Dealers who repair CNC lathes keep asking us for a replacement feed-axis motor, and I want one we can build ourselves. It's an AC induction servo motor, about 2,000 a year. The drive in the lathe's cabinet stays: 350 V three-phase, 1.6 kW available, set up for induction motors. It expects 1 V peak-to-peak sine and cosine feedback with one reference pulse a turn, on a 12-pin M23 connector, plus a winding-temperature loop. Power comes in through an M20 gland, the temperature loop through an M16.

We need 4 Nm continuous at 3,000 rpm and 9 Nm peaks, bolted to the machine in 40 °C air. The machine has a 130 mm spigot bore and four M10 screws on a 165 mm circle, put in from the motor side. The pulley takes a 19 x 40 mm shaft end with a 6 mm key and an M6 thread. Belt pull is 500 N at the middle of the shaft end, with up to 150 N pushing toward the motor. Stay inside 160 mm square, 240 mm behind the mounting face and 120 mm above the shaft centre for the connections. One fitter has to lift it in, so 13 kg at most. There's coolant spray about, so IP54. The axes are horizontal and needn't hold when the power is off. Dealers' workshops must be able to change the bearings with ordinary pullers.

Works cost should stay under €300, or the dealers have no margin. We're a motor builder with a small casting shop. The pressure-casting furnace holds A380 and I won't pay for a second one. We have two winders, so watch the hand work.

# The design

## What the lathe asks of the motor

4 Nm at 3,000 rpm is 4 x 314 = 1,257 W at the shaft. The drive has 1,600 W, so the motor may lose at most 343 W. The pulley runs at motor speed, so there is no gear, and a horizontal axis needs no brake. The hard points are heat, coolant and a belt that pulls sideways on a rotor with a small air gap.

## Four poles and an 80 mm stack

I start with a stator 120 mm outside, 75 mm in the bore and 80 mm long. At 4 Nm the shear on the 74.4 mm rotor is 4 / (2π x 0.0372² x 0.08) = 5.8 kPa, a moderate figure for a motor without a fan.

With a peak of 0.68 T in the gap, a four-pole field carries 0.68 x 0.075 x 0.08 / 2 = 2.0 mWb a pole. Half of that passes a 9.5 mm yoke at 1.34 T. Two poles would double the flux. The yoke would then need 19 mm, and only 3.5 mm would be left for slots. Four poles it is, at about 105 Hz with slip.

The 36 slots take a single-layer winding: 18 coils, where a double layer has 36. With two winders that decides it. Each coil has 34 turns of 0.85 mm wire, which makes 204 turns a phase. The back voltage is 4.44 x 104.6 x 204 x 0.96 x 0.00204 = 186 V, against 202 V a phase from the drive in star. Resistance takes up to 11 of the 16 V between; the leakage drop must be worked out, and may cost turns. Liners and wedges are 0.25 mm PPSU film.

## A cage in the alloy we have

A cage of copper bars would run cooler, but 28 bars mean 56 brazed joints a rotor, which the cost aim rules out. I cast the cage through the stack in A380. It conducts only 23 % as well as copper, against about 60 % for pure aluminium, so each bar gets 39.5 mm² and a slot that runs 15 mm deep. The cage loses 1,257 x 4.6 / 100 = 58 W. Pure aluminium would save about 30 W, which is the price of keeping one pressure-casting furnace.

## Getting 228 W out

I estimate 107 W in the winding, 58 in the cage, 38 in the iron and 25 in friction and stray fields. That makes 228 W lost and 1,485 W drawn.

A fan would help, but the body is 212 mm long and the limit is 240. A 120 mm fan takes 25 to 38 mm before any inlet space, and it would draw in coolant mist. So the motor sheds its heat through fins and the mounting flange. At an estimated 4.1 W/K with the flange on the machine, the frame settles at 40 + 228 / 4.1 = 96 °C. That burns at a touch, so the fitting instructions must call for a guard on the lathe that still lets air to the fins, and the box lid carries a hot-surface sign, 50 mm a side, for whoever takes the guard off. The guard is part of the lathe, so the model doesn't show it.

The housing is extruded 6063-T6. A die casting needs draft, and 1° over 113 mm adds 2 mm to each fin flank. The fins stand 9.8 mm apart at the root and are up to 4.2 mm thick there, so the outer gaps would close to under 2 mm. The extrusion keeps one section all along, and its corner lands carry the bolt holes.

## Three bodies and four long bolts

A flange shield, the housing and a rear shield are clamped by four M5 x 145 bolts. The flange's corners cover the bolt circle, so the bolts go in from the rear and thread into lugs on the flange shield. Those lugs start 27 mm behind the flange, which leaves room for the heads of the M10 screws.

The bolts get only 2.5 Nm, about 2.5 kN each, because hot aluminium stretches them. Over 125 mm and 55 to 75 K the difference reaches 0.10 mm, or 3.4 kN more. The 14.2 mm² thread then sees 415 MPa, against 640 for grade 8.8.

The flange shield has a 12 mm flange and heavy lugs, where pressure casting tends to trap gas. It is gravity die cast in A356, with two slides for the neck. Whether the casting shop has a furnace for A356, or must buy the shield in, is to be asked. The rear shield, its cover, the terminal box and its lid have thinner walls and are pressure cast in A380.

## Keeping a 0.3 mm air gap

The stator is shrunk into the housing with 0.2 mm of interference. At 95 °C, 0.1 mm is left. Taking the stack as rigid, that is 57 MPa of hoop stress in the 5 mm wall, 4.8 MPa of pressure and, at a friction of 0.15, some 1,300 Nm of grip. No pin is needed for 9 Nm.

The stack swells the housing, so both registers are finished after shrinking, true to the stator's bore. The rotor is stamped 0.2 mm a side oversize and ground on its own shaft.

## Shaft and bearings

The bearing centres are 149.5 mm apart, and the belt pulls 39.5 mm in front of the first. The front bearing carries 500 x 189 / 149.5 = 632 N, the rear 132 N. A 6205 rated at about 14 kN lasts over 50,000 hours at that load, so grease will set the interval. The rear bearing is a 6204. Both have C3 clearance and grease for 150 °C.

A steel cap clamps the front outer ring. The rear ring slides, pushed forward by a wave washer with 52 x (3.94 - 1.5) = 127 N, so heat can lengthen the housing freely. The belt bends the C45 shaft about 0.006 mm between the bearings, 2 % of the gap.

## Feedback at frame temperature

The encoder sits behind the rear bearing in a room as hot as the frame. Ready-made optical encoders are commonly limited to about 100 °C, which leaves no margin. I use a steel wheel with 100 teeth of module 0.5 and a bought magnetoresistive head 0.25 mm from them, whose own heat limit its maker must confirm. One longer tooth gives the reference pulse. A small amplifier board brings the signals to 1 V peak to peak, and short leads run from it to the angled M23 socket on top.

## Terminal box and leads

Six winding leads rise through a rubber sleeve to a six-stud board, where a brass link forms the star point. The board lies across the rear half of the box, clear of both cable entries. Three thermistor beads in series end on a two-pole strip facing the M16 entry. The earth screw goes into the housing itself.

Against spray there are a lip seal on the shaft, O-rings at the rear cover and socket, gaskets under the box and its lid, and sealant on both spigots.

## Building it and opening it again

The rotor is built into the flange shield with both bearings, then guided into the stator. The rear shield and tie bolts follow, then the encoder, cover and box.

For a bearing change the encoder wheel must come off first: it is 51 mm across and the hole in the rear shield is 38. Two M5 threads in its web take an ordinary puller.

## Check against the brief

- **4 Nm continuous at 3,000 rpm:** to be tested with the guard on, as it slows the air at the fins. It holds only with the flange on metal that takes heat; in free air the motor must be derated.
- **9 Nm peak:** to be tested electrically; grip and shaft carry it. At 3,000 rpm it would take 9 x 314 = 2.8 kW at the shaft, and winding and cage lose 107 x (7.5 / 3.3)² + 58 x (9 / 4)² = 846 W. So 1.6 kW gives it only below 800 rpm; whether the axis needs it faster is a question for the buyer.
- **350 V, 1.6 kW:** power met by calculation at the continuous rating, 1,485 W, as the losses could grow by half. Voltage open until the leakage drop is known.
- **Feedback and temperature loop:** connectors met, signal levels to be tested; the drive's pin order and periods a turn, here 100, are not known yet.
- **Machine, pulley and gland interfaces:** met: spigot 130, circle 165, shaft end 19 x 40 mm. The two entries are only 24.5 mm apart, so the glands must be slim ones.
- **Belt pull 500 N:** met: 15 MPa of bending, under 75 at the notches, where C45 endures some 200.
- **Thrust 150 N:** carried (a 6205 takes over 3 kN), but it exceeds the 127 N preload, so the shaft can shift back by the front bearing's play. It needs a stiffer wave washer.
- **Size:** the bare motor meets it, at 142 mm square, 212 mm behind the face and 106 mm above the centre. A straight M23 socket would end 88.5 mm up, and the feedback plug upright on it would pass 120 mm. So the socket is angled: the plug lies flat and points to the side, where there is more room than to the rear. Its axis is 65 + 24 = 89 mm up, and a plug 28 mm across reaches 89 + 14 = 103 mm. To the side the socket ends 32.6 mm out, which leaves 80 - 32.6 = 47 mm; whether the lathe's plug and cable keep within that is still to be checked. So are the socket's own sizes, on its maker's drawing, and its price against the €300.
- **13 kg:** about 11.5 kg estimated, to be weighed.
- **IP54:** to be tested. The NBR gasket under the box runs near its temperature limit, so FKM should replace it.
- **Bearing change:** met at the front, where a puller bolted to the flange presses the shaft out of the bearing. The rear one needs thin jaws, as only 5 mm is free in front of it; if the dealers' are thicker, the cage's 4 mm blades must go. The wheel has no key, so the axis must be referenced again afterwards.
- **2,000 a year:** the tooling suits it; the winders' hours, at 1,000 stators each, are still to be worked out.
- **€300:** not costed, which must come before tooling. The A380 cage, the extruded housing and the 18-coil winding serve it.

design.py (build123d, millimetres) builds the pieces and their assembly, and ends with product, the parts list, where each made piece names the folder of its shop programs. Its other words: bodies: what moves as one, the first standing still; joins: how the copies of a body hold; joints: a tree, each at 0 in the pose drawn; flexible: thin and springy; cables: drawn only; order: each copy with the way it comes from, and how far; show: about six seconds of the product at work; yearly: how many are made in a year; spec: the ratings, loads, sizes and flows of such a product; drives: what moves each axis; tolerances: datums, sizes and fits that matter, by piece. Part 1 of 2:

FILE: design.py
"""AC induction servo motor: 4 Nm at 3,000 rpm, four poles, flange mounted, self-cooled, with a tooth-wheel encoder.

The shaft points along +x and the flange face is x = 0. Round pieces are built along their own z.
"""
import math
from functools import cache

from build123d import *


# Metric threads: pitch, tap drill and clearance hole by diameter
PITCH = {2.5: 0.45, 3: 0.5, 4: 0.7, 5: 0.8, 6: 1, 16: 1.5, 20: 1.5, 23: 1}
TAP_DRILL = {2.5: 2.05, 3: 2.5, 4: 3.3, 5: 4.2, 6: 5, 16: 14.5, 20: 18.5}
CLEAR = {3: 3.4, 4: 4.5, 5: 5.5}
DRILL_POINT = 140
LEAD_IN = 0.5
DIAGONALS = (45, 135, 225, 315)

# Flange shield; the mounting face is IEC 60072 FF165
FLANGE_W, FLANGE_D, FLANGE_T = 142, 190, 12
FLANGE_CHAMFER = 2
AXIS_H = FLANGE_W / 2
SPIGOT_D, SPIGOT_H = 130, 3.5
BOLT_CIRCLE, BOLT_HOLE = 165, 12
RECESS_D, RECESS_FLOOR_D, RECESS_Z = 120, 115, -6
HUB_D, HUB_Z = 56, -1
LOBE_D, LOBE_R = 16, 31.5
RIB_W, RIB_Z, LOBE_RIB_Z, RIB_BLEND = 5, -1.5, -3, 2
NECK_D, NECK_Z, NECK_FILLET = 128, -14.2, 2
BACK_FACE_D = 136  # the flange's back is turned from here outward
COLLAR_D, COLLAR_Z = 136, -39
LUG_W, LUG_R = 13, 77
FRONT_SEAT_X = -52  # the shield meets the housing here
FRONT_END_Z = -56  # the end of its spigot
REGISTER_H, REGISTER_PLAY = 3, 0.01  # the rear spigot's height, and the mean play of both spigots, which are transition fits
FRONT_ROOM_D = 115
FRONT_HUB_D, FRONT_HUB_Z = 64, -28.5
INNER_RIB_W, INNER_RIB_Z = 4.5, -21
CAP_THREAD = 14
CAST_STOCK, CAST_DRAFT = 1.5, 2

# Housing and its fins
HOUSING_L, ROOT_D = 113, 130
REAR_SEAT_X = FRONT_SEAT_X - HOUSING_L
FIN_COUNT, FIN_SPREAD = 10, 78  # fins a side, and the angle from the first to the last
FIN_TIP, FIN_FLANK, FIN_CIRCLE, FIN_FILLET = 2.3, 2.5, 176, 1.2
LAND_R = 81
PLATFORM_H = 68
TIE_R, TIE_HOLE, TIE_L = 70.5, 6, 145  # the bolts' tips stand out before the front lugs
EXTRUDED_BORE = 116
FRONT_REGISTER_D, FRONT_REGISTER_L, REAR_REGISTER_D, REAR_REGISTER_L = 121, 5, 118, 4  # finished with the stator in, true to its bore
REAR_BORE_D = 117.4  # round the rear winding head
LEAD_WAY_X, LEAD_WAY_L, LEAD_WAY_W, LEAD_WAY_R = -147.5, 11, 32, 4.5  # opening for the winding leads
PLATFORM_THREAD = 7.2

# Rear shield; z runs rearward from its seat on the housing
REAR_L, REAR_END_D = 42, 127.6
REAR_LUG_T = 11
FIN_RUN_OUT_TIP = 1.2
PAD_W, PAD_H = 27, 65
SOCKET_Z, SOCKET_HOLE, SOCKET_SCREWS = 18.5, 17, 20.5
REAR_WALL_Z, REAR_WALL_T, REAR_RIB_W, REAR_RIB_H = 6, 3.5, 3.5, 3
REAR_ROOM_D, SENSOR_ROOM_D = 114, 117
REAR_HUB_D, REAR_HUB_Z, REAR_HUB_HOLE, SENSOR_Z = 58, -4, 38, 16
BOSS_D, BOSS_CORE, POCKET_R, POCKET_W = 7.5, 29, 62, 2.6
COVER_SCREW_R, COVER_ANGLES, COVER_THREAD, COVER_BOSS_D = 53.5, (30, 150, 210, 330), 9, 9.7
SOCKET_RING_D, SOCKET_RING_SEAT = 19, 22.2  # O-ring under the socket, and its counterbore
M3_THREAD, SOCKET_THREAD = 6.8, 5.3
DIE_STOCK, DIE_DRAFT, DIE_FILLET = 0.5, 1, 0.6

# Rear cover
COVER_T, COVER_EDGE = 5, 3
COVER_WEB, COVER_DISH_D = 2.5, 112
COVER_PILOT_D, COVER_PILOT_H = 116.4, 2
O_RING_D, O_RING_CORD, O_GROOVE_W, O_GROOVE_DEEP = 118, 1.5, 2.1, 1.15
O_GROOVE_D = 119.6  # the groove's inner wall stretches the ring by 1.4 %, so that it stays on the cover
SCREW_RING_D, SCREW_RING_CORD, SCREW_RING_SEAT, SCREW_RING_DEEP = 4.5, 1, 6.35, 0.8  # a small O-ring seals each screw's hole, gripped by its seat

# Stator
SHEET_T, SHEETS = 0.5, 160
STACK_L, STACK_X = SHEETS * SHEET_T, -60
STACK_MID_X = STACK_X - STACK_L / 2
STATOR_D, STATOR_BORE = 120, 75
SHRINK_FIT = 0.2  # the aluminium housing outgrows the stack by 0.1 at 95 C and by 0.14 when the thermistors trip
SLOTS, TOOTH_W, YOKE = 36, 3.3, 9.5
SLOT_MOUTH, SLOT_NECK_R = 2.2, 38.5
WELD_NOTCHES, WELD_NOTCH_D = 6, 3
MARK_W, MARK_DEEP = 3, 1.5  # the notch by which sheets and stator are clocked
LINER_T, LINER_OVER = 0.25, 3.5
WEDGE_BEND_R, WEDGE_END_R = 39.6, 43  # the wedge is a U whose legs lap the liner between these radii
BELT = 3  # slots for each pole and phase
COIL_SPAN = 9
# Winding heads: inner radius, outer radius, from and to (measured from the stack).
# The 102 wires of a group fill 63 % of a head, and all bare winding stays 3.3 or more from earthed metal
OUTER_HEAD, INNER_HEAD = (46.7, 53.5, 7, 23.5), (39.6, 46.4, 10, 26.5)
KNEE_FROM, KNEE_T = 3.7, 6
BEAD_D, BEAD_L, BEAD_R = 3, 8, 43

# Rotor
AIR_GAP = 0.3
ROTOR_D, ROTOR_BORE, CORE_FIT = STATOR_BORE - 2 * AIR_GAP, 28, 0.05
ROTOR_STOCK = 0.2  # a side: the core is ground on its shaft, true to the bearing seats
BARS, SKEW = 28, 360 / SLOTS
BAR_FOOT, BAR_TOP, BAR_SLIT = (22, 1.1), (35.7, 4.2), (36.6, 1.2)  # radius and width of the slot
RING_D, RING_BORE, RING_T, RING_WALL = 72.4, 36, 13, 5.5  # a groove cores each ring out to this wall, and takes the balancing weights
BLADES, BLADE_L, BLADE_W, BLADE_H = 7, 12, 3, 4

# Shaft; its end is IEC 60072 19 x 40 with a DIN 6885 keyway and a DIN 332 D centre
END_D, END_L, END_CHAMFER = 19, 40, 1
KEY_W, KEY_L, KEY_DEEP, KEY_FIT, END_THREAD = 6, 32, 3.5, 0.03, 16  # the keyway is P9
SEAL = (25, 35, 7)  # bore, outside, width
SEAL_X = -1.5
SEAL_STOP_D, SEAL_STOP_T = 31, 1.5  # the shoulder that the seal is pressed against
FRONT_BEARING, FRONT_BEARING_X = (25, 52, 15), -12  # ISO 15 size 6205
REAR_BEARING, REAR_BEARING_X = (20, 47, 14), -162  # ISO 15 size 6204
INNER_RING_WALL, BALL_D, SEAT_FIT = 4.3, 7.9, 0.01
CLIP_T, CLIP_SLOT, FRONT_GROOVE, REAR_GROOVE = 1.2, 1.3, 23.9, 19  # DIN 471
SHAFT_COLLAR_D, SHAFT_REAR_D = 32, 26
WHEEL_SEAT_D, SHAFT_END_X, WHEEL_THREAD = 12, -189, 16
WAVE_D, WAVE_BORE, WAVE_T, WAVE_H = 46.6, 39.2, 0.6, 1.5
CAP_D, CAP_BORE, CAP_T, CAP_GAP, CAP_PLAY = 72, 44, 6, 0.4, 0.2

# Encoder
WHEEL_X, WHEEL_L, WHEEL_W, WHEEL_HUB_D, WHEEL_FIT = -180, 11, 8, 22, 0.02  # it is pressed against the shaft's shoulder at WHEEL_X
WHEEL_MODULE, WHEEL_TEETH = 0.5, 100
PULLER_M, PULLER_R = 5, 17  # two threads by which the wheel is drawn off for a change of bearings
WHEEL_D = WHEEL_MODULE * (WHEEL_TEETH + 2)
INDEX_W, INDEX_FLOOR_D, INDEX_CORNER, INDEX_HALF = 4, 48.2, 1, 0.45  # the reference track, where one longer tooth is left standing
HEAD_GAP, HEAD_SCREWS, HEAD_SCREW_R, HEAD_FOOT_T = 0.25, 22, 33, 2.5
HEAD_W, HEAD_L, HEAD_H = 12, 15, 11
BOARD_L, BOARD_W, BOARD_T, BOARD_R, BOARD_SCREWS, BOARD_HOLE = 76, 36, 1.6, 3, 66, 3.2
BOARD_PLUG_X, BOARD_PLUG_Y, PLUG_PITCH, PLUG_WIRE_H = 16, 15, 1.5, 1  # the mouths of two Pico-Lock plugs, rated for 150 C
STANDOFF_M, STANDOFF_PITCH, STANDOFF_L, STANDOFF_STUD, STANDOFF_AF, STANDOFF_DEPTH = 3, 0.5, 20, 6, 5.5, 6

# Feedback socket, M23 x 1
SOCKET_W, SOCKET_T, SOCKET_D, SOCKET_TAIL = 26, 3.5, 23, 11
# It is angled, so that the plug lies flat: height of the plug's axis over the pad, and the mouth's distance from the middle
SOCKET_RISE, SOCKET_REACH, SOCKET_BARREL_L, SOCKET_TURRET_D, SOCKET_NECK_D = 24, 32.6, 18, 21, 13
DUST_CAP_D, DUST_CAP_H, DUST_CAP_T = 31, 12.5, 2

# Terminal box; x and y from its middle, z from its underside
BOX_X, BOX_L, BOX_W, BOX_H, BOX_R = -110, 98, 64, 26, 4.5
LID_H, LID_EDGE, LID_SCREWS, LID_SINK_D, LID_SINK = 10, 1, (86, 52), 8, 3.2
ENTRIES = {16: -1, 20: 23.5}  # EN 60423 threads and their places
PLUG_HEAD = {16: 19.5, 20: 24}
PLUG_T, PLUG_THREAD, PLUG_TURN, PLUG_LIP = 4, 6, 45, 1
ENTRY_FACE, ENTRY_STOCK = BOX_W / 2, 0.8  # the entry wall is milled flat, flush with the lid, as a seat for the glands
BOX_WALL, BOX_FLOOR, POST_R, POST_CORE, LID_LIP, LID_THREAD = 4.4, 2.5, 6, 10, 1.2, 12
GASKET_T, GASKET_SEAT, GASKET_BAND = 2, 1.6, 4.5  # free, squeezed, and wide under the box
SLEEVE_T, SLEEVE_UP, SLEEVE_DOWN = 1, 5, 11  # the base gasket's grommet for the leads
BOX_SCREWS, FOOT_D, FOOT_H = (62, 43), 8, GASKET_SEAT  # countersunk, so that a gland's thread passes over them
SHELF_H, SHELF_D = 8, 8  # bosses for stud board, strip and earth screw
# The stud board lies across the back of the box, which leaves both entries a free run
STUD_BOARD_X, STUD_BOARD = -23.5, (40, 25, 9)  # DIN 46294 for M4
STUD_PITCH, STUD_L, STUD_BOARD_WEB = 15, 11, 3
STRIP_AT, STRIP_PITCH, STRIP_W, STRIP_SEAT, STRIP_WIRE_H = (5, 11.5), 8, 16.5, 6.4, 3.4  # it faces the M16 entry
EARTH_AT = (19, 20.5)  # the earth screw faces the M20 entry, and passes a foot of the box into the housing
LUG_T, LUG_REACH, LUG_DROP, LUG_BARREL, LINK_T, LINK_W = 0.8, 7.5, 6.5, 3.4, 1, 9

# Rating plate, blank, and the hot-surface sign on the box lid
PLATE_X, PLATE_W, PLATE_T, PLATE_ARC = -37, 20.5, 0.3, 104
LABEL_SIDE, LABEL_T = 50, 0.2

LOW = (Align.CENTER, Align.CENTER, Align.MIN)
HIGH = (Align.CENTER, Align.CENTER, Align.MAX)


def slope(degrees):
    return math.tan(math.radians(degrees))


def polar(radius, degrees):
    return radius * math.cos(math.radians(degrees)), radius * math.sin(math.radians(degrees))


def corners(length, width):
    return [(sx * length / 2, sy * width / 2) for sx in (-1, 1) for sy in (-1, 1)]


def outline(points, plane=Plane.XY):
    """A face through corners (u, v), or (u, v, radius) where the corner is rounded."""
    with BuildSketch(plane) as shape:
        with BuildLine():
            Polyline(*[p[:2] for p in points], close=True)
        make_face()
        for u, v, radius in (p for p in points if len(p) == 3):
            fillet(shape.vertices().sort_by_distance((u, v, 0))[0], radius)
    return shape.sketch


def half_section(*points):
    """Half the section of a round piece, through corners (r, z)."""
    return outline(points, Plane.XZ)


def drilled_depth(d, thread):
    return thread + 2 * PITCH[d]


@cache
def tapped_hole(d, thread):
    """A blind tapped hole from z = 0 down, with the drill's run-out and point."""
    core, floor = TAP_DRILL[d] / 2, -drilled_depth(d, thread)
    with BuildPart() as hole:
        revolve(half_section((0, 0), (d / 2, 0), (d / 2, -thread), (core, -thread), (core, floor), (0, floor - core / slope(DRILL_POINT / 2))), Axis.Z)
    return hole.part


# ---------------------------------------------------------------- shields and housing

FIN_ANGLES = [FIN_SPREAD * (k / (FIN_COUNT - 1) - 0.5) for k in range(FIN_COUNT)]


def fin_reach(angle):
    """The fins end on the flange's square, and on a circle in its corners."""
    return min(FLANGE_W / 2 / math.cos(math.radians(angle)), FIN_CIRCLE / 2)


def fin_section(reach, tip=FIN_TIP, z=0):
    """A radial fin along +x with a round tip; its root lies inside the wall."""
    root, neck = STATOR_D / 2, reach - tip / 2
    half = tip / 2 + (neck - root) * slope(FIN_FLANK)
    with BuildSketch(Plane.XY.offset(z)) as fin:
        with BuildLine():
            Polyline((neck, tip / 2), (root, half), (root, -half), (neck, -tip / 2))
            ThreePointArc((neck, -tip / 2), (reach, 0), (neck, tip / 2))
        make_face()
    return fin.sketch


def land_section(reach):
    """The corner land along +x: it fills the gap between the outermost fins of two sides."""
    spread = slope(DIAGONALS[0] - FIN_SPREAD / 2)
    root = STATOR_D / 2
    return outline([(root, -root * spread), (reach, -reach * spread), (reach, reach * spread), (root, root * spread)])


def neck_groove(reach):
    """Half the section of the groove round the neck, out to that radius."""
    r, rise = NECK_D / 2, (reach - NECK_D / 2) * slope(CAST_DRAFT)
    return half_section((r, NECK_Z, NECK_FILLET), (reach, NECK_Z + rise), (reach, COLLAR_Z - rise), (r, COLLAR_Z, NECK_FILLET))


@cache
def flange_casting():
    """The flange shield as it leaves the gravity die; the seal's bore is cast shut and carries the feeder."""
    s, draft = CAST_STOCK, slope(CAST_DRAFT)
    end, seat, hub_end = FRONT_END_Z - s, FRONT_SEAT_X - s, FRONT_HUB_Z - s
    room, bore = FRONT_ROOM_D / 2, FRONT_BEARING[1] / 2 - s
    with BuildPart() as casting:
        with BuildSketch(Plane.XY.offset(-FLANGE_T - 2 * s - 1)):
            Rectangle(FLANGE_W + 2 * s + 1, FLANGE_W + 2 * s + 1)
            Circle(FLANGE_D / 2 + s + 0.5, mode=Mode.INTERSECT)
        extrude(amount=FLANGE_T + 3 * s + 1, taper=CAST_DRAFT)
        Cylinder(NECK_D / 2, 4 * FLANGE_T, mode=Mode.SUBTRACT)
        revolve(half_section(
            (0, HUB_Z + s), (HUB_D / 2, HUB_Z + s), (HUB_D / 2 + 0.5, RECESS_Z, 1.5), (RECESS_FLOOR_D / 2, RECESS_Z, 3),
            (RECESS_D / 2, SPIGOT_H), (RECESS_D / 2 + 0.4, SPIGOT_H + s), (SPIGOT_D / 2 + s, SPIGOT_H + s), (SPIGOT_D / 2 + s + 0.3, 0),
            (COLLAR_D / 2 + 0.4, -FLANGE_T), (COLLAR_D / 2 + 0.4, COLLAR_Z + 3), (COLLAR_D / 2 - 0.3, seat),
            (FRONT_REGISTER_D / 2 + s + 0.2, seat), (FRONT_REGISTER_D / 2 + s, end), (room, end), (room + (end + FLANGE_T) * draft / 2, -FLANGE_T, 4),
            (FRONT_HUB_D / 2 + 0.7, -FLANGE_T, 3), (FRONT_HUB_D / 2, hub_end), (bore, hub_end), (bore - 0.7, FRONT_BEARING_X - s, 2),
            (0, FRONT_BEARING_X - s)), Axis.Z)
        # lugs for the tie bolts
        with BuildSketch(Plane.XY.offset(COLLAR_Z + 3)):
            with PolarLocations(LUG_R - 0.6 * LUG_W, 4, DIAGONALS[0]):
                RectangleRounded(1.2 * LUG_W + 0.6, LUG_W + 0.6, LUG_W / 3)
        extrude(amount=seat - COLLAR_Z - 3, taper=CAST_DRAFT)
        # lobes for the bearing cap's screws, on both sides of the wall
        with Locations((0, 0, RECESS_Z - 1)), PolarLocations(LOBE_R, 4):
            Cone(LOBE_D / 2 + 0.4, LOBE_D / 2 - 0.1, HUB_Z + s - RECESS_Z + 1, align=LOW)
        with Locations((0, 0, hub_end)), PolarLocations(LOBE_R + 0.5, 4):
            Cone(LOBE_D / 2 - 2, LOBE_D / 2 - 1.3, -hub_end - FLANGE_T + 1, align=LOW)
        # ribs in the recess: low ones from the lobes, high ones on the diagonals
        rib_from, rib_to = HUB_D / 2 - 3, RECESS_D / 2 + 2
        for first, top in ((0, LOBE_RIB_Z), (DIAGONALS[0], RIB_Z)):
            flank = [(RIB_W + 0.5, RECESS_Z - 0.5), (RIB_W / 2, RECESS_Z + 0.3, RIB_BLEND), (RIB_W / 4 + 0.2, top, 1.2)]
            rib = outline(flank + [(-u, *rest) for u, *rest in reversed(flank)], Plane.YZ.offset(rib_from))
            for k in range(4):
                extrude(rib.rotate(Axis.Z, first + 90 * k), amount=rib_to - rib_from, dir=(*polar(1, first + 90 * k), 0))
        # ribs inside, from the hub to the neck
        with BuildSketch(Plane.XY.offset(-FLANGE_T + 1)):
            with PolarLocations((FRONT_HUB_D / 2 + room) / 2, 4, DIAGONALS[0]):
                Rectangle(room - FRONT_HUB_D / 2 + 4, INNER_RIB_W + 0.7)
        extrude(amount=INNER_RIB_Z + FLANGE_T - 1, taper=CAST_DRAFT)
        revolve(neck_groove(FLANGE_D / 2 + 5), Axis.Z, mode=Mode.SUBTRACT)
    return casting.part


# Turned faces of the flange shield as (r, z), each from the end where the tool comes in
FLANGE_FACE = [(SPIGOT_D / 2 - LEAD_IN, SPIGOT_H), (SPIGOT_D / 2, SPIGOT_H - LEAD_IN), (SPIGOT_D / 2, 0), (FLANGE_D / 2 - FLANGE_CHAMFER, 0), (FLANGE_D / 2, -FLANGE_CHAMFER), (FLANGE_D / 2, -FLANGE_T)]
FRONT_REGISTER_R = (FRONT_REGISTER_D - REGISTER_PLAY) / 2
FRONT_REGISTER = [(FRONT_REGISTER_R - LEAD_IN, FRONT_END_Z), (FRONT_REGISTER_R, FRONT_END_Z + LEAD_IN), (FRONT_REGISTER_R, FRONT_SEAT_X)]
SEAL_STOP_Z = SEAL_X - SEAL[2]
FRONT_BORE = [(FRONT_BEARING[1] / 2 + LEAD_IN, FRONT_HUB_Z), (FRONT_BEARING[1] / 2, FRONT_HUB_Z + LEAD_IN), (FRONT_BEARING[1] / 2, FRONT_BEARING_X), (CAP_BORE / 2, FRONT_BEARING_X),
              (CAP_BORE / 2, SEAL_STOP_Z - SEAL_STOP_T), (SEAL_STOP_D / 2, SEAL_STOP_Z - SEAL_STOP_T)]
SEAL_BORE = [(SEAL[1] / 2 + LEAD_IN, HUB_Z), (SEAL[1] / 2, HUB_Z - LEAD_IN), (SEAL[1] / 2, SEAL_STOP_Z), (SEAL_STOP_D / 2, SEAL_STOP_Z)]  # DIN 3760
HUB_FACE_R = LOBE_R + LOBE_D / 2 + 2


def make_flange_shield():
    far = FLANGE_D / 2 + 5
    with BuildPart() as shield:
        add(flange_casting())
        # all that the lathe leaves
        revolve(half_section(
            *FRONT_BORE, *reversed(SEAL_BORE), (HUB_FACE_R, HUB_Z), (HUB_FACE_R, SPIGOT_H), *FLANGE_FACE,
            (BACK_FACE_D / 2, -FLANGE_T), (BACK_FACE_D / 2, NECK_Z - 1), (far, NECK_Z - 1), (far, FRONT_SEAT_X),
            *reversed(FRONT_REGISTER), (HUB_FACE_R, FRONT_END_Z), (HUB_FACE_R, FRONT_HUB_Z)), Axis.Z, mode=Mode.INTERSECT)
        Box(FLANGE_W, FLANGE_W, FLANGE_D, mode=Mode.INTERSECT)
        with PolarLocations(BOLT_CIRCLE / 2, 4, DIAGONALS[0]):
            Cylinder(BOLT_HOLE / 2, FLANGE_T, align=HIGH, mode=Mode.SUBTRACT)
        with Locations((0, 0, COLLAR_Z)), PolarLocations(TIE_R, 4, DIAGONALS[0]):
            Cylinder(5 / 2, COLLAR_Z - FRONT_SEAT_X, align=HIGH, mode=Mode.SUBTRACT)  # M5 for the tie bolts
        with Locations(Location((0, 0, FRONT_HUB_Z), (180, 0, 0))), PolarLocations(LOBE_R, 4):
            add(tapped_hole(5, CAP_THREAD), mode=Mode.SUBTRACT)
    return shield.part


@cache
def housing_profile():
    """The extruded section; +y is up."""
    edge = FIN_ANGLES[-2]  # the platform fills the top between this fin and its twin
    with BuildSketch() as profile:
        Circle(ROOT_D / 2)
        for side in (0, 90, 180, 270):
            for angle in FIN_ANGLES:
                if side != 90 or abs(angle) > edge + 1:
                    add(fin_section(fin_reach(angle)).rotate(Axis.Z, side + angle))
        for angle in DIAGONALS:
            add(land_section(LAND_R).rotate(Axis.Z, angle))
        top, foot = PLATFORM_H * slope(edge) + FIN_TIP, AXIS_H / 2 * slope(edge) + FIN_TIP
        add(outline([(-foot, AXIS_H / 2), (foot, AXIS_H / 2), (top, PLATFORM_H, 1), (-top, PLATFORM_H, 1)]))
        fillet([v for v in profile.vertices() if abs(math.hypot(v.X, v.Y) - ROOT_D / 2) < 0.01 and abs(v.Y) > 0.1], FIN_FILLET)
        Circle(EXTRUDED_BORE / 2, mode=Mode.SUBTRACT)
        with PolarLocations(TIE_R, 4, DIAGONALS[0]):
            Circle(TIE_HOLE / 2, mode=Mode.SUBTRACT)
    return profile.sketch


STATOR_STOP_Z = STACK_X - STACK_L - FRONT_SEAT_X
FRONT_RECESS = [(FRONT_REGISTER_D / 2 + LEAD_IN, 0), (FRONT_REGISTER_D / 2, -LEAD_IN), (FRONT_REGISTER_D / 2, -FRONT_REGISTER_L), (STATOR_D / 2, -FRONT_REGISTER_L - 1)]
STATOR_SEAT = [(STATOR_D / 2, STATOR_STOP_Z), (REAR_BORE_D / 2, STATOR_STOP_Z)]
REAR_RECESS = [(REAR_REGISTER_D / 2 + LEAD_IN, -HOUSING_L), (REAR_REGISTER_D / 2, LEAD_IN - HOUSING_L), (REAR_REGISTER_D / 2, REAR_REGISTER_L - HOUSING_L),
               (REAR_BORE_D / 2, REAR_REGISTER_L + 0.6 - HOUSING_L)]
BOX_FEET = [*corners(*BOX_SCREWS), EARTH_AT]
PLATFORM_HOLES = [(y, BOX_X + x - FRONT_SEAT_X) for x, y in BOX_FEET]  # across and along the housing


def make_housing():
    platform = Plane((0, PLATFORM_H, 0), x_dir=(1, 0, 0), z_dir=(0, 1, 0))
    with BuildPart() as housing:
        extrude(housing_profile(), amount=HOUSING_L, dir=(0, 0, -1))
        revolve(half_section((0, 0), *FRONT_RECESS, *STATOR_SEAT, *reversed(REAR_RECESS), (0, -HOUSING_L)), Axis.Z, mode=Mode.SUBTRACT)
        with BuildSketch(platform):
            with Locations((0, FRONT_SEAT_X - LEAD_WAY_X)):
                RectangleRounded(LEAD_WAY_W, LEAD_WAY_L, LEAD_WAY_R)
        extrude(amount=-PLATFORM_H / 2, mode=Mode.SUBTRACT)
        with Locations(platform), Locations(*[(x, -z) for x, z in PLATFORM_HOLES]):
            add(tapped_hole(4, PLATFORM_THREAD), mode=Mode.SUBTRACT)
    return housing.part


@cache
def rear_fin(reach):
    """A fin of the rear shield along +x: it carries on the housing's fin and curves down into the body."""
    drop, run = reach - REAR_END_D / 2 + 0.3, REAR_L - 0.5 + DIE_STOCK
    with BuildPart() as fin:
        loft([fin_section(reach - drop * (0.15 * t + 0.85 * t**2), FIN_TIP + (FIN_RUN_OUT_TIP - FIN_TIP) * t, run * t - DIE_STOCK) for t in (0, 0.2, 0.4, 0.6, 0.8, 1)])
    return fin.part


HEAD_HOLES = [(side * HEAD_SCREWS / 2, -HEAD_SCREW_R) for side in (-1, 1)]
BOARD_HOLES = [(side * BOARD_SCREWS / 2, 0) for side in (-1, 1)]
COVER_HOLES = [polar(COVER_SCREW_R, angle) for angle in COVER_ANGLES]
SOCKET_HOLES = corners(SOCKET_SCREWS, SOCKET_SCREWS)
SOCKET_PAD = Plane((0, PAD_H, SOCKET_Z), x_dir=(1, 0, 0), z_dir=(0, 1, 0))


def seat_pockets():
    """They core out the lugs, the cover's bosses and the socket's pad from the seat."""
    with BuildPart() as pockets:
        for angles, length, depth in ((DIAGONALS, 12, 8), (COVER_ANGLES, 7, 8), ([90], 20, 6)):
            with BuildSketch():
                with Locations(*[Location(polar(POCKET_R, angle), angle) for angle in angles]):
                    SlotOverall(length, POCKET_W, rotation=90)
            extrude(amount=depth, taper=3 * DIE_DRAFT)
    return pockets.solids()


@cache
def rear_casting():
    """The rear shield as it leaves the die; a web across the hub carries the gate."""
    s, draft = DIE_STOCK, slope(DIE_DRAFT)
    back, bore, floor = REAR_WALL_Z + REAR_WALL_T, REAR_BEARING[1] / 2 - s, REAR_SEAT_X - REAR_BEARING_X + REAR_BEARING[2] + WAVE_H
    with BuildPart() as casting:
        revolve(half_section(
            (0, floor - s), (bore - 0.5, floor - s, 1), (bore, REAR_HUB_Z - s), (REAR_HUB_D / 2 - 0.5, REAR_HUB_Z - s), (REAR_HUB_D / 2, REAR_WALL_Z, 1.5),
            (REAR_ROOM_D / 2 - 0.2, REAR_WALL_Z, 1), (REAR_ROOM_D / 2, -REGISTER_H - s), (REAR_REGISTER_D / 2 + s, -REGISTER_H - s), (REAR_REGISTER_D / 2 + s + 0.15, -s),
            (ROOT_D / 2, -s), (REAR_END_D / 2, REAR_L + s), (SENSOR_ROOM_D / 2, REAR_L + s), (SENSOR_ROOM_D / 2 - (REAR_L - back) * draft, back, 1),
            (REAR_HUB_D / 2 - 1.6, back, 1), (REAR_HUB_D / 2 - 2, SENSOR_Z + s), (0, SENSOR_Z + s)), Axis.Z)
        add([rear_fin(round(fin_reach(angle), 2)).rotate(Axis.Z, side + angle) for side in (0, 90, 180, 270) for angle in FIN_ANGLES if side != 90 or abs(angle) > FIN_ANGLES[-4] + 1])
        add([extrude(land_section(LUG_R).rotate(Axis.Z, angle).translate((0, 0, -s)), amount=REAR_LUG_T + s, dir=(0, 0, 1), taper=DIE_DRAFT, mode=Mode.PRIVATE) for angle in DIAGONALS])
        with Locations((0, 0, -s)), PolarLocations(TIE_R, 4, DIAGONALS[0]):
            Cone(2.5, 2.2, REAR_LUG_T + s, align=LOW, mode=Mode.SUBTRACT)  # cored for the tie bolts
        # pad for the feedback socket
        with BuildSketch(Plane.XY.offset(-s)):
            with Locations((0, (PAD_H + s + 0.6 + STATOR_D / 2) / 2)):
                RectangleRounded(PAD_W + 1, PAD_H + s + 0.6 - STATOR_D / 2, 1.5)
        extrude(amount=SOCKET_Z + PAD_W / 2 + s, taper=DIE_DRAFT)
        with Locations((0, 0, -s)):
            add(seat_pockets(), mode=Mode.SUBTRACT)
        # bosses for the cover, the sensor head and the board
        with BuildSketch(Plane.XY.offset(back - 1)):
            for angle in COVER_ANGLES:
                SlotCenterPoint(polar(COVER_SCREW_R + 2.5, angle), polar(COVER_SCREW_R, angle), COVER_BOSS_D)
        extrude(amount=REAR_L + s - back + 1, taper=DIE_DRAFT)
        with Locations(*COVER_HOLES):
            Cone(3.1, 2.4, BOSS_CORE, align=LOW, mode=Mode.SUBTRACT)
        with BuildSketch(Plane.XY.offset(back - 1)):
            for x, y in HEAD_HOLES + BOARD_HOLES:
                SlotCenterPoint((0.88 * x, 0.88 * y), (x, y), BOSS_D + 0.5)
        extrude(amount=SENSOR_Z + s - back + 1, taper=3 * DIE_DRAFT)
        # ribs from the hub to the rim, on the side away from the winding
        with BuildSketch(Plane.XY.offset(back - 0.5)):
            with PolarLocations((REAR_HUB_D + SENSOR_ROOM_D) / 4 - 1, 4, DIAGONALS[0]):
                Rectangle((SENSOR_ROOM_D - REAR_HUB_D) / 2 + 4, REAR_RIB_W)
        extrude(amount=REAR_RIB_H + 0.5, taper=5 * DIE_DRAFT)
    return casting.part


WAVE_SEAT_Z = REAR_SEAT_X - REAR_BEARING_X + REAR_BEARING[2] + WAVE_H
REAR_REGISTER_R = (REAR_REGISTER_D - REGISTER_PLAY) / 2
REAR_REGISTER = [(REAR_REGISTER_R - LEAD_IN, -REGISTER_H), (REAR_REGISTER_R, LEAD_IN - REGISTER_H), (REAR_REGISTER_R, 0)]
REAR_BORE = [(REAR_BEARING[1] / 2 + LEAD_IN, REAR_HUB_Z), (REAR_BEARING[1] / 2, REAR_HUB_Z + LEAD_IN), (REAR_BEARING[1] / 2, WAVE_SEAT_Z), (REAR_HUB_HOLE / 2, WAVE_SEAT_Z), (REAR_HUB_HOLE / 2, SENSOR_Z)]
SENSOR_FACE_R = 42


def make_rear_shield():
    far = FIN_CIRCLE / 2 + 5
    with BuildPart() as shield:
        add(rear_casting())
        # turned: register and seat, bearing bore, the face for the encoder, the face for the cover
        revolve(half_section((SENSOR_FACE_R, -REGISTER_H), *REAR_REGISTER, (far, 0), (far, REAR_HUB_Z), (SENSOR_FACE_R, REAR_HUB_Z)), Axis.Z, mode=Mode.SUBTRACT)
        revolve(half_section((0, REAR_HUB_Z - 2), (REAR_HUB_D / 2 + 2, REAR_HUB_Z - 2), (REAR_HUB_D / 2 + 2, REAR_HUB_Z), *REAR_BORE,
                             (SENSOR_FACE_R, SENSOR_Z), (SENSOR_FACE_R, SENSOR_Z + 2), (0, SENSOR_Z + 2)), Axis.Z, mode=Mode.SUBTRACT)
        with Locations((0, 0, REAR_L)):
            Cylinder(far, 2, align=LOW, mode=Mode.SUBTRACT)
        with Locations(SOCKET_PAD):
            Box(PAD_W + 6, 2 * SOCKET_Z + 2, 3, align=LOW, mode=Mode.SUBTRACT)
            Cylinder(SOCKET_HOLE / 2, PAD_H - SENSOR_FACE_R, align=HIGH, mode=Mode.SUBTRACT)
            Cylinder(SOCKET_RING_SEAT / 2, O_GROOVE_DEEP, align=HIGH, mode=Mode.SUBTRACT)
            with Locations(*SOCKET_HOLES):
                add(tapped_hole(3, SOCKET_THREAD), mode=Mode.SUBTRACT)
        with PolarLocations(TIE_R, 4, DIAGONALS[0]):
            Cylinder(CLEAR[5] / 2, REAR_LUG_T, align=LOW, mode=Mode.SUBTRACT)
        with Locations((0, 0, REAR_L)), Locations(*COVER_HOLES):
            add(tapped_hole(4, COVER_THREAD), mode=Mode.SUBTRACT)
        with Locations((0, 0, SENSOR_Z)), Locations(*HEAD_HOLES, *BOARD_HOLES):
            add(tapped_hole(3, M3_THREAD), mode=Mode.SUBTRACT)
    return shield.part


def make_rear_cover():
    """A dish with an O-ring groove in its seat; z = 0 lies on the rear shield."""
    r, groove, dish, pilot = REAR_END_D / 2, (O_GROOVE_D + O_GROOVE_W) / 2, COVER_DISH_D / 2, COVER_PILOT_D / 2
    with BuildPart() as cover:
        revolve(half_section(
            (0, COVER_T), (r - 0.2, COVER_T, COVER_EDGE), (r, 0), (groove + O_GROOVE_W / 2 + 0.1, 0), (groove + O_GROOVE_W / 2 - 0.1, O_GROOVE_DEEP),
            (groove - O_GROOVE_W / 2 + 0.1, O_GROOVE_DEEP), (groove - O_GROOVE_W / 2 - 0.1, 0), (dish, 0), (dish - 0.2, COVER_T - COVER_WEB, 1), (0, COVER_T - COVER_WEB)), Axis.Z)
        # four arcs between the bosses pilot it in the shield
        for k in range(4):
            arc = half_section((dish, 0), (pilot, 0), (pilot - 0.1, -COVER_PILOT_H + LEAD_IN), (pilot - 0.6, -COVER_PILOT_H), (dish + 0.15, -COVER_PILOT_H))
            revolve(arc.rotate(Axis.Z, 90 * k - 18), Axis.Z, 36)
        with Locations(*COVER_HOLES):
            Cone(5, 5.3, COVER_T - 1, align=LOW)
            add(countersunk_hole(COVER_T), mode=Mode.SUBTRACT)
            Cone(SCREW_RING_SEAT / 2, SCREW_RING_SEAT / 2 - 0.05, SCREW_RING_DEEP, align=LOW, mode=Mode.SUBTRACT)
    return cover.part


SINK_D = 9  # for an ISO 10642 M4 screw


def countersunk_hole(top):
    """Cast from z = 0 up to its mouth."""
    r, sink = CLEAR[4] / 2, SINK_D / 2
    with BuildPart() as hole:
        revolve(half_section((0, 0), (r, 0), (r + 0.08, top - sink + r + 0.08), (sink, top), (0, top)), Axis.Z)
    return hole.part


CAP_SPIGOT_H = FRONT_BEARING_X - FRONT_BEARING[2] - FRONT_HUB_Z + CAP_GAP


def make_bearing_cap():
    """A stiff steel ring that clamps the front bearing's outer ring and stays clear of the hub; z = 0 bears on that ring."""
    spigot, top = (FRONT_BEARING[1] - CAP_PLAY) / 2, CAP_SPIGOT_H + CAP_T
    with BuildPart() as cap:
        revolve(half_section((CAP_BORE / 2, 0), (spigot - LEAD_IN, 0), (spigot, LEAD_IN), (spigot, CAP_SPIGOT_H), (CAP_D / 2, CAP_SPIGOT_H),
                             (CAP_D / 2, top), (CAP_BORE / 2, top)), Axis.Z)
        with PolarLocations(LOBE_R, 4):
            Hole(CLEAR[5] / 2)
    return cap.part


# ---------------------------------------------------------------- stator

SLOT_ANGLE = 360 / SLOTS
FIRST_SLOT = SLOT_ANGLE / 2  # a tooth stands at the top
MARK_ANGLE = 90 - FIRST_SLOT
SLOT_END_R = (STATOR_D / 2 - YOKE + TOOTH_W / 2) / (1 + math.sin(math.radians(SLOT_ANGLE / 2)))  # centre of the slot's round end
SLOT_END = STATOR_D / 2 - YOKE - SLOT_END_R  # and its radius


def slot_half_width(r, inset=0):
    return r * slope(SLOT_ANGLE / 2) - (TOOTH_W / 2 + inset) / math.cos(math.radians(SLOT_ANGLE / 2))


def slot_section(start, inset=0):
    """A stator slot along +x between parallel teeth, from that radius to its round end."""
    dx, dy = polar(SLOT_END - inset, 90 + SLOT_ANGLE / 2)
    half = slot_half_width(start, inset)
    with BuildSketch() as slot:
        with BuildLine():
            Polyline((SLOT_END_R + dx, dy), (start, half), (start, -half), (SLOT_END_R + dx, -dy))
            ThreePointArc((SLOT_END_R + dx, -dy), (SLOT_END_R + SLOT_END - inset, 0), (SLOT_END_R + dx, dy))
        make_face()
    return slot.sketch


def make_stator_lamination():
    with BuildPart() as sheet:
        with BuildSketch():
            Circle((STATOR_D + SHRINK_FIT) / 2)
            Circle(STATOR_BORE / 2, mode=Mode.SUBTRACT)
            with PolarLocations(0, SLOTS):
                add(slot_section(SLOT_NECK_R), mode=Mode.SUBTRACT)
            with PolarLocations(SLOT_NECK_R - 0.5, SLOTS):
                Rectangle(2, SLOT_MOUTH, mode=Mode.SUBTRACT)
            with PolarLocations(STATOR_D / 2, WELD_NOTCHES, SLOT_ANGLE / 2):
                Circle(WELD_NOTCH_D / 2, mode=Mode.SUBTRACT)  # the stack's weld beads lie in these
            with PolarLocations(STATOR_D / 2, 1, MARK_ANGLE):
                Rectangle(2 * MARK_DEEP, MARK_W, mode=Mode.SUBTRACT)
        extrude(amount=SHEET_T)
    return sheet.part


LINER_FROM_R, LINER_L = SLOT_NECK_R + 0.05, STACK_L + 2 * LINER_OVER
WEDGE_INSET = LINER_T + 0.01  # from the teeth to the wedge's legs


def make_slot_liner():
    with BuildPart() as liner:
        with BuildSketch():
            add(slot_section(LINER_FROM_R))
            add(slot_section(LINER_FROM_R - 1, LINER_T), mode=Mode.SUBTRACT)
        extrude(amount=LINER_L)
    return liner.part


def wedge_radius(inset):
    return WEDGE_BEND_R * math.sin(math.radians(SLOT_ANGLE / 2)) - TOOTH_W / 2 - inset


def wedge_section(end, inset):
    """Round toward the slot's mouth, with flanks along the teeth out to that radius."""
    dx, dy = polar(wedge_radius(inset), 90 + SLOT_ANGLE / 2)
    half = slot_half_width(end, inset)
    with BuildSketch() as section:
        with BuildLine():
            Polyline((WEDGE_BEND_R + dx, -dy), (end, -half), (end, half), (WEDGE_BEND_R + dx, dy))
            ThreePointArc((WEDGE_BEND_R + dx, dy), (WEDGE_BEND_R - wedge_radius(inset), 0), (WEDGE_BEND_R + dx, -dy))
        make_face()
    return section.sketch


def make_slot_wedge():
    """A U that sits on the lips of the slot's mouth, with its legs inside the liner's."""
    with BuildPart() as wedge:
        with BuildSketch():
            add(wedge_section(WEDGE_END_R, WEDGE_INSET))
            add(wedge_section(WEDGE_END_R + 1, WEDGE_INSET + LINER_T), mode=Mode.SUBTRACT)
        extrude(amount=LINER_L)
    return wedge.part


def coil_side():
    """The room that liner and wedge leave in a slot."""
    with BuildSketch() as side:
        add(slot_section(WEDGE_END_R + 0.05, LINER_T + 0.02))
        add(slot_section(INNER_HEAD[0] + 0.1, WEDGE_INSET + LINER_T + 0.02))
    return side.sketch


def bundle_corners(r0, r1, a0, a1):
    radius = 0.4 * min(r1 - r0, a1 - a0)
    return [(r0, a0, radius), (r1, a0, radius), (r1, a1, radius), (r0, a1, radius)]


BELT_ARC = SLOT_ANGLE * BELT - 3
GROUP_ARC = SLOT_ANGLE * COIL_SPAN + BELT_ARC


def coil_group(knee, head):
    """Three concentric coils of 34 turns of 0.85 wire, about +x, with z = 0 in the middle of the stack.
    A knee gathers each belt of three slots into the head; both are given by corners (r, distance from the stack, radius)."""
    with BuildPart() as group:
        with BuildSketch():
            for side in (-1, 1):
                with PolarLocations(0, BELT, SLOT_ANGLE * (side * COIL_SPAN / 2 - 1), SLOT_ANGLE * BELT):
                    add(coil_side())
        extrude(amount=STACK_L / 2 + KNEE_FROM + 0.6, both=True)
        for section, start, arc in ((knee, -GROUP_ARC / 2, BELT_ARC), (knee, GROUP_ARC / 2 - BELT_ARC, BELT_ARC), (head, 1 - GROUP_ARC / 2, GROUP_ARC - 2)):
            for end in (-1, 1):
                revolve(half_section(*[(r, end * (STACK_L / 2 + over), radius) for r, over, radius in section]).rotate(Axis.Z, start), Axis.Z, arc)
    return group.part


def make_outer_coil_group():
    """Its heads bend outward, close to the stack, round the knees of the other tier."""
    inside, outside, top = INNER_HEAD[0], OUTER_HEAD[1] - 0.2, KNEE_FROM + KNEE_T
    return coil_group([(inside, KNEE_FROM, 0.4), (outside, KNEE_FROM, 2), (outside, top, 0.4), (inside, top, 2.5)], bundle_corners(*OUTER_HEAD))


BEAD_AT = Location((BEAD_R, 0, -STACK_L / 2 - INNER_HEAD[3] + 0.5), (90, 0, 0))


def make_inner_coil_group():
    """Its heads run straight out and cross the knees of the other tier; a PTC bead is laced into the rear one."""
    inside, wide, narrow, top = INNER_HEAD[0] + 0.05, STATOR_D / 2 - YOKE, INNER_HEAD[1] - 0.2, INNER_HEAD[3] - 4
    knee = [(inside, KNEE_FROM, 0.4), (wide, KNEE_FROM, 0.3), (wide, KNEE_FROM + 0.9, 0.5), (narrow, OUTER_HEAD[2] + 1.3, 3), (narrow, top, 2), (inside, top, 2)]
    with BuildPart() as group:
        add(coil_group(knee, bundle_corners(*INNER_HEAD)))
        with Locations(BEAD_AT):
            Cylinder(BEAD_D / 2, BEAD_L, mode=Mode.SUBTRACT)
    return group.part


def make_thermistor():
    with BuildPart() as bead:
        Cylinder(BEAD_D / 2, BEAD_L)
        fillet(bead.edges().filter_by(GeomType.CIRCLE), 1)
    return bead.part


# ---------------------------------------------------------------- rotor

def bar_section(reach):
    """A tapered, half-closed rotor slot along +x, with its slit out to that radius."""
    side = [BAR_FOOT, BAR_TOP, BAR_SLIT, (reach, BAR_SLIT[1])]
    return outline([(r, -width / 2) for r, width in side] + [(r, width / 2) for r, width in reversed(side)])


def rotor_section():
    with BuildSketch() as section:
        Circle(ROTOR_D / 2)
        Circle(ROTOR_BORE / 2, mode=Mode.SUBTRACT)
        with PolarLocations(0, BARS):
            add(bar_section(ROTOR_D / 2 + 1), mode=Mode.SUBTRACT)
    return section.sketch


def make_rotor_lamination():
    with BuildPart() as sheet:
        extrude(rotor_section(), amount=SHEET_T)
    return sheet.part


def cage_ring():
    """An end ring, standing on z = 0; its stirring blades rise from the groove."""
    inside, outside = RING_BORE / 2, RING_D / 2
    with BuildPart() as ring:
        revolve(half_section((inside, 0), (outside, 0), (outside - 0.4, RING_T, 1), (outside - RING_WALL + 0.4, RING_T, 1), (outside - RING_WALL, RING_WALL, 1),
                             (inside + RING_WALL, RING_WALL, 1), (inside + RING_WALL - 0.4, RING_T, 1), (inside + 0.4, RING_T, 1)), Axis.Z)
        with BuildSketch(Plane.XY.offset(RING_WALL - 1)):
            with PolarLocations((inside + outside) / 2, BLADES):
                RectangleRounded(BLADE_L, BLADE_W, 1)
        extrude(amount=RING_T + BLADE_H - RING_WALL + 1, taper=2 * DIE_DRAFT)
    return ring.part


def make_rotor_cage():
    """Skewed bars and two end rings, cast through the stack, which stands from z = 0 up."""
    bar = Solid.extrude_linear_with_rotation(bar_section(ROTOR_D / 2 - 0.01).face(), (0, 0, 0), (0, 0, STACK_L), SKEW)
    with BuildPart() as cage:
        with Locations(Location((0, 0, 0), (180, 0, 0)), (0, 0, STACK_L)):
            add(cage_ring())
        with PolarLocations(0, BARS):
            add(bar)
    return cage.part


FRONT_SEAT_R, REAR_SEAT_R, CORE_R = (FRONT_BEARING[0] + SEAT_FIT) / 2, (REAR_BEARING[0] + SEAT_FIT) / 2, (ROTOR_BORE + CORE_FIT) / 2
WHEEL_SEAT_R = (WHEEL_SEAT_D + WHEEL_FIT) / 2
FRONT_SHOULDER_X, FRONT_CLIP_X, REAR_CLIP_X = FRONT_BEARING_X - FRONT_BEARING[2], FRONT_BEARING_X, REAR_BEARING_X - REAR_BEARING[2]
STACK_END_X = STACK_X - STACK_L
# The shaft's outline as (r, x), from each end up to the collar
SHAFT_FRONT = [(END_D / 2 - END_CHAMFER, END_L), (END_D / 2, END_L - END_CHAMFER), (END_D / 2, 0, 0.6), (FRONT_SEAT_R - 0.6, 0), (FRONT_SEAT_R, -1.5),
               (FRONT_SEAT_R, FRONT_SHOULDER_X), (SHAFT_COLLAR_D / 2 - LEAD_IN, FRONT_SHOULDER_X), (SHAFT_COLLAR_D / 2, FRONT_SHOULDER_X - LEAD_IN)]
SHAFT_REAR = [(WHEEL_SEAT_R - LEAD_IN, SHAFT_END_X), (WHEEL_SEAT_R, SHAFT_END_X + LEAD_IN), (WHEEL_SEAT_R, WHEEL_X),
              (REAR_SEAT_R - LEAD_IN, WHEEL_X), (REAR_SEAT_R, WHEEL_X + LEAD_IN), (REAR_SEAT_R, REAR_BEARING_X),
              (SHAFT_REAR_D / 2 - LEAD_IN, REAR_BEARING_X), (SHAFT_REAR_D / 2, REAR_BEARING_X + LEAD_IN), (SHAFT_REAR_D / 2, STACK_END_X - 4),
              (CORE_R, STACK_END_X - 1), (CORE_R, STACK_X), (SHAFT_COLLAR_D / 2, STACK_X)]
CLIP_GROOVES = [(FRONT_GROOVE, FRONT_CLIP_X), (REAR_GROOVE, REAR_CLIP_X - CLIP_SLOT)]  # diameter, and the x of the rear flank


def make_shaft():
    """z = 0 is the shoulder, level with the flange face; the core's seat is knurled."""
    with BuildPart() as shaft:
        revolve(half_section((0, END_L), *SHAFT_FRONT, *reversed(SHAFT_REAR), (0, SHAFT_END_X)), Axis.Z)
        for d, x in CLIP_GROOVES:
            revolve(half_section((d / 2, x), (d, x), (d, x + CLIP_SLOT), (d / 2, x + CLIP_SLOT)), Axis.Z, mode=Mode.SUBTRACT)
        with BuildSketch(Plane.YZ.offset(END_D / 2 - KEY_DEEP)):
            with Locations((0, END_L / 2)):
                SlotOverall(KEY_L, KEY_W - KEY_FIT, rotation=90)
        extrude(amount=KEY_W, mode=Mode.SUBTRACT)
        with Locations((0, 0, END_L)):
            add(tapped_hole(6, END_THREAD), mode=Mode.SUBTRACT)
            Cone(3, 3.8, 1.4, align=HIGH, mode=Mode.SUBTRACT)
        with Locations(Location((0, 0, SHAFT_END_X), (180, 0, 0))):
            add(tapped_hole(5, WHEEL_THREAD), mode=Mode.SUBTRACT)
            Cone(2.5, 3.3, 1.4, align=HIGH, mode=Mode.SUBTRACT)
    return shaft.part


def wheel_section():
    """Involute teeth, pressure angle 20 degrees."""
    pitch = WHEEL_MODULE * WHEEL_TEETH / 2
    base = pitch * math.cos(math.radians(20))
    involute = lambda r: math.degrees(math.tan(math.acos(base / r)) - math.acos(base / r))
    flank = [(r, 90 / WHEEL_TEETH + involute(pitch) - involute(r)) for r in (pitch - 1.25 * WHEEL_MODULE, pitch, WHEEL_D / 2)]
    step = 360 / WHEEL_TEETH
    edges = []
    for middle in ((k + 0.5) * step for k in range(WHEEL_TEETH)):
        rising, falling = ([polar(r, middle + side * half) for r, half in flank] for side in (-1, 1))
        edges += [Edge.make_three_point_arc(*rising), Edge.make_line(rising[2], falling[2]), Edge.make_three_point_arc(*falling[::-1]),
                  Edge.make_line(falling[0], polar(flank[0][0], middle + step - flank[0][1]))]
    return Face(Wire(edges))


WHEEL_STEP = WHEEL_L - WHEEL_W
WHEEL_BORE = [(WHEEL_SEAT_D / 2 + LEAD_IN, 0), (WHEEL_SEAT_D / 2, LEAD_IN), (WHEEL_SEAT_D / 2, WHEEL_L)]
PULLER_HOLES = [(side * PULLER_R, 0) for side in (-1, 1)]
INDEX_R = INDEX_FLOOR_D / 2 + INDEX_CORNER
INDEX_TOOTH, INDEX_ROOM = 180 / WHEEL_TEETH, math.degrees((INDEX_HALF + INDEX_CORNER) / INDEX_R)  # where the longer tooth stands, and the angle from it to each corner's centre

def make_encoder_wheel():
    """z runs rearward from the shaft's shoulder; on the rear track only one tooth stands, as the reference mark."""
    with BuildPart() as wheel:
        extrude(wheel_section().translate((0, 0, WHEEL_STEP)), amount=WHEEL_W, dir=(0, 0, 1))
        Cylinder(WHEEL_HUB_D / 2, WHEEL_L, align=LOW)
        revolve(half_section((0, 0), *WHEEL_BORE, (0, WHEEL_L)), Axis.Z, mode=Mode.SUBTRACT)
        with BuildSketch(Plane.XY.offset(WHEEL_L)):
            with BuildLine(mode=Mode.PRIVATE) as track:
                CenterArc((0, 0), INDEX_R, INDEX_TOOTH + INDEX_ROOM, 360 - 2 * INDEX_ROOM)
            SlotArc(track.edge(), 2 * INDEX_CORNER)
        extrude(amount=-INDEX_W, mode=Mode.SUBTRACT)
        with Locations(*PULLER_HOLES):
            Hole(PULLER_M / 2)  # tapped through
    return wheel.part


def make_amplifier_board():
    with BuildPart() as board:
        with BuildSketch():
            RectangleRounded(BOARD_L, BOARD_W, BOARD_R)
            with Locations(*BOARD_HOLES):
                Circle(BOARD_HOLE / 2, mode=Mode.SUBTRACT)
        extrude(amount=BOARD_T)
    return board.part


# ---------------------------------------------------------------- terminal box, gaskets and plates

STUD_BOARD_HOLES = [(STUD_BOARD_X, side * STUD_PITCH / 2) for side in (-1, 1)]
SHELVES = [*STUD_BOARD_HOLES, STRIP_AT, EARTH_AT]


def box_opening(inset):
    """The room between the walls and the four corner posts."""
    with BuildSketch() as opening:
        Rectangle(BOX_L - 2 * (BOX_WALL + inset), BOX_W - 2 * (BOX_WALL + inset))
        with Locations(*corners(*LID_SCREWS)):
            Circle(POST_R + inset, mode=Mode.SUBTRACT)
        fillet(opening.vertices(), 1.5)
    return opening.sketch


def box_room(mouth, floor):
    """What the die's core leaves free inside box or lid, between those two heights."""
    with BuildPart() as room:
        loft([box_opening(0).translate((0, 0, mouth)), box_opening(abs(mouth - floor) * slope(1.5 * DIE_DRAFT)).translate((0, 0, floor))])
        fillet(room.faces().sort_by_distance((0, 0, floor))[0].edges(), DIE_FILLET)
    return room.part


def lead_way(grow=0):
    with BuildSketch() as way:
        with Locations((LEAD_WAY_X - BOX_X, 0)):
            RectangleRounded(LEAD_WAY_L + 2 * grow, LEAD_WAY_W + 2 * grow, LEAD_WAY_R + grow)
    return way.sketch


@cache
def box_casting():
    with BuildPart() as box:
        with BuildSketch(Plane.XY.offset(BOX_H)):
            RectangleRounded(BOX_L, BOX_W, BOX_R)
        extrude(amount=-BOX_H, taper=DIE_DRAFT)
        with BuildSketch(Plane.XY.offset(BOX_H)), Locations((0, BOX_WALL / 2 - ENTRY_FACE - ENTRY_STOCK)):
            RectangleRounded(BOX_L - 2 * BOX_R, BOX_WALL, 1.5)  # stock on the entry wall
        extrude(amount=-BOX_H, taper=DIE_DRAFT)
        add(box_room(BOX_H, BOX_FLOOR), mode=Mode.SUBTRACT)
        with Locations((0, 0, BOX_FLOOR)), Locations(*SHELVES):
            Cone(SHELF_D / 2 + 0.3, SHELF_D / 2, SHELF_H - BOX_FLOOR, align=LOW)
        with Locations(*corners(*LID_SCREWS)):  # the posts are cored from both ends
            Cone(2.7, 2.3, POST_CORE, align=LOW, mode=Mode.SUBTRACT)
            with Locations((0, 0, BOX_H)):
                Cone(1.2, 1.5, drilled_depth(4, LID_THREAD), align=HIGH, mode=Mode.SUBTRACT)
        with Locations(*BOX_FEET):
            Cone(FOOT_D / 2 - 0.2, FOOT_D / 2, FOOT_H, align=HIGH)  # bare feet: they set the gasket's squeeze and earth the box
        extrude(lead_way(0.2).translate((0, 0, BOX_FLOOR)), amount=BOX_FLOOR, dir=(0, 0, -1), taper=4 * DIE_DRAFT, mode=Mode.SUBTRACT)
    return box.part


ENTRY_Z = BOX_H / 2


def make_terminal_box():
    with BuildPart() as box:
        add(box_casting())
        with Locations(*BOX_FEET):
            Cylinder(CLEAR[4] / 2, 2 * SHELF_H, mode=Mode.SUBTRACT)
        with Locations((0, 0, BOX_FLOOR)), Locations(*corners(*BOX_SCREWS)):
            Cone(CLEAR[4] / 2, SINK_D / 2, (SINK_D - CLEAR[4]) / 2, align=HIGH, mode=Mode.SUBTRACT)
        with Locations((0, -ENTRY_FACE, ENTRY_Z)):
            Box(BOX_L, 2 * ENTRY_STOCK, 2 * BOX_H, align=(Align.CENTER, Align.MAX, Align.CENTER), mode=Mode.SUBTRACT)
        for d, places in ((4, STUD_BOARD_HOLES), (2.5, [STRIP_AT])):
            with Locations(*places):
                Cylinder(d / 2, SHELF_H, align=LOW, mode=Mode.SUBTRACT)  # tapped through
        with Locations((0, 0, BOX_H)), Locations(*corners(*LID_SCREWS)):
            add(tapped_hole(4, LID_THREAD), mode=Mode.SUBTRACT)
        for d, x in ENTRIES.items():
            with Locations(Location((x, -ENTRY_FACE, ENTRY_Z), (90, 0, 0))):
                Cylinder(d / 2, BOX_WALL + 1.2, align=HIGH, mode=Mode.SUBTRACT)
    return box.part


def lid_gasket_outline(grow=0):
    """The gasket runs round the rim and inside the four screws."""
    with BuildSketch() as shape:
        Rectangle(BOX_L - 2 * (LID_LIP + 0.15 - grow), BOX_W - 2 * (LID_LIP + 0.15 - grow))
        for x, y in corners(*LID_SCREWS):
            with Locations((x + math.copysign(POST_R / 2, x), y + math.copysign(POST_R / 2, y))):
                RectangleRounded(2 * (POST_R - grow) + 1, 2 * (POST_R - grow) + 1, POST_R / 2 + 0.5 - grow, mode=Mode.SUBTRACT)
    return shape.sketch


def make_box_lid():
    with BuildPart() as lid:
        with BuildSketch():
            RectangleRounded(BOX_L, BOX_W, BOX_R)
        extrude(amount=LID_H, taper=1.5 * DIE_DRAFT)
        fillet(lid.faces().sort_by(Axis.Z)[-1].edges(), LID_EDGE)
        add(box_room(0, LID_H - BOX_FLOOR), mode=Mode.SUBTRACT)
        extrude(lid_gasket_outline(0.15), amount=GASKET_SEAT, dir=(0, 0, 1), mode=Mode.SUBTRACT)
        with Locations(*corners(*LID_SCREWS)):
            Cone(CLEAR[4] / 2, CLEAR[4] / 2 + 0.2, LID_H - LID_SINK, align=LOW, mode=Mode.SUBTRACT)
            with Locations((0, 0, LID_H)):
                Cone(LID_SINK_D / 2 - 0.25, LID_SINK_D / 2, LID_SINK, align=HIGH, mode=Mode.SUBTRACT)
    return lid.part


def make_lid_gasket():
    with BuildPart() as gasket:
        with BuildSketch():
            add(lid_gasket_outline())
            add(box_opening(0.6), mode=Mode.SUBTRACT)
        extrude(amount=GASKET_T)
    return gasket.part


def make_base_gasket():
    """A band under the box's wall, with ears round four feet and a sleeve that lines the way of the leads."""
    length, width = BOX_L - 1, BOX_W - 1
    with BuildPart() as gasket:
        with BuildSketch():
            RectangleRounded(length, width, BOX_R - 0.5)
            RectangleRounded(length - 2 * GASKET_BAND, width - 2 * GASKET_BAND, 2, mode=Mode.SUBTRACT)
            add(lead_way(1.5))
            with Locations(*corners(*BOX_SCREWS)):
                Circle(FOOT_D / 2 + 2)
                Circle(FOOT_D / 2 + 0.3, mode=Mode.SUBTRACT)
        extrude(amount=GASKET_T)
        extrude(lead_way(), amount=SLEEVE_UP, dir=(0, 0, 1), taper=DIE_DRAFT / 2)
        extrude(lead_way(), amount=SLEEVE_DOWN, dir=(0, 0, -1), taper=DIE_DRAFT / 2)
        extrude(lead_way(-SLEEVE_T).translate((0, 0, SLEEVE_UP)), amount=SLEEVE_UP + SLEEVE_DOWN, dir=(0, 0, -1), taper=DIE_DRAFT / 2, mode=Mode.SUBTRACT)
    return gasket.part


def make_star_link():
    with BuildPart() as link:
        with BuildSketch():
            SlotCenterToCenter(2 * STUD_PITCH, LINK_W)
            with GridLocations(STUD_PITCH, 1, 3, 1):
                Circle(CLEAR[4] / 2, mode=Mode.SUBTRACT)
        extrude(amount=LINK_T)
    return link.part


def make_rating_plate():
    """Curved to the neck, about +x."""
    r = NECK_D / 2
    with BuildPart() as plate:
        revolve(half_section((r, 0), (r + PLATE_T, 0), (r + PLATE_T, PLATE_W), (r, PLATE_W)).rotate(Axis.Z, -PLATE_ARC / 2), Axis.Z, PLATE_ARC)
    return plate.part
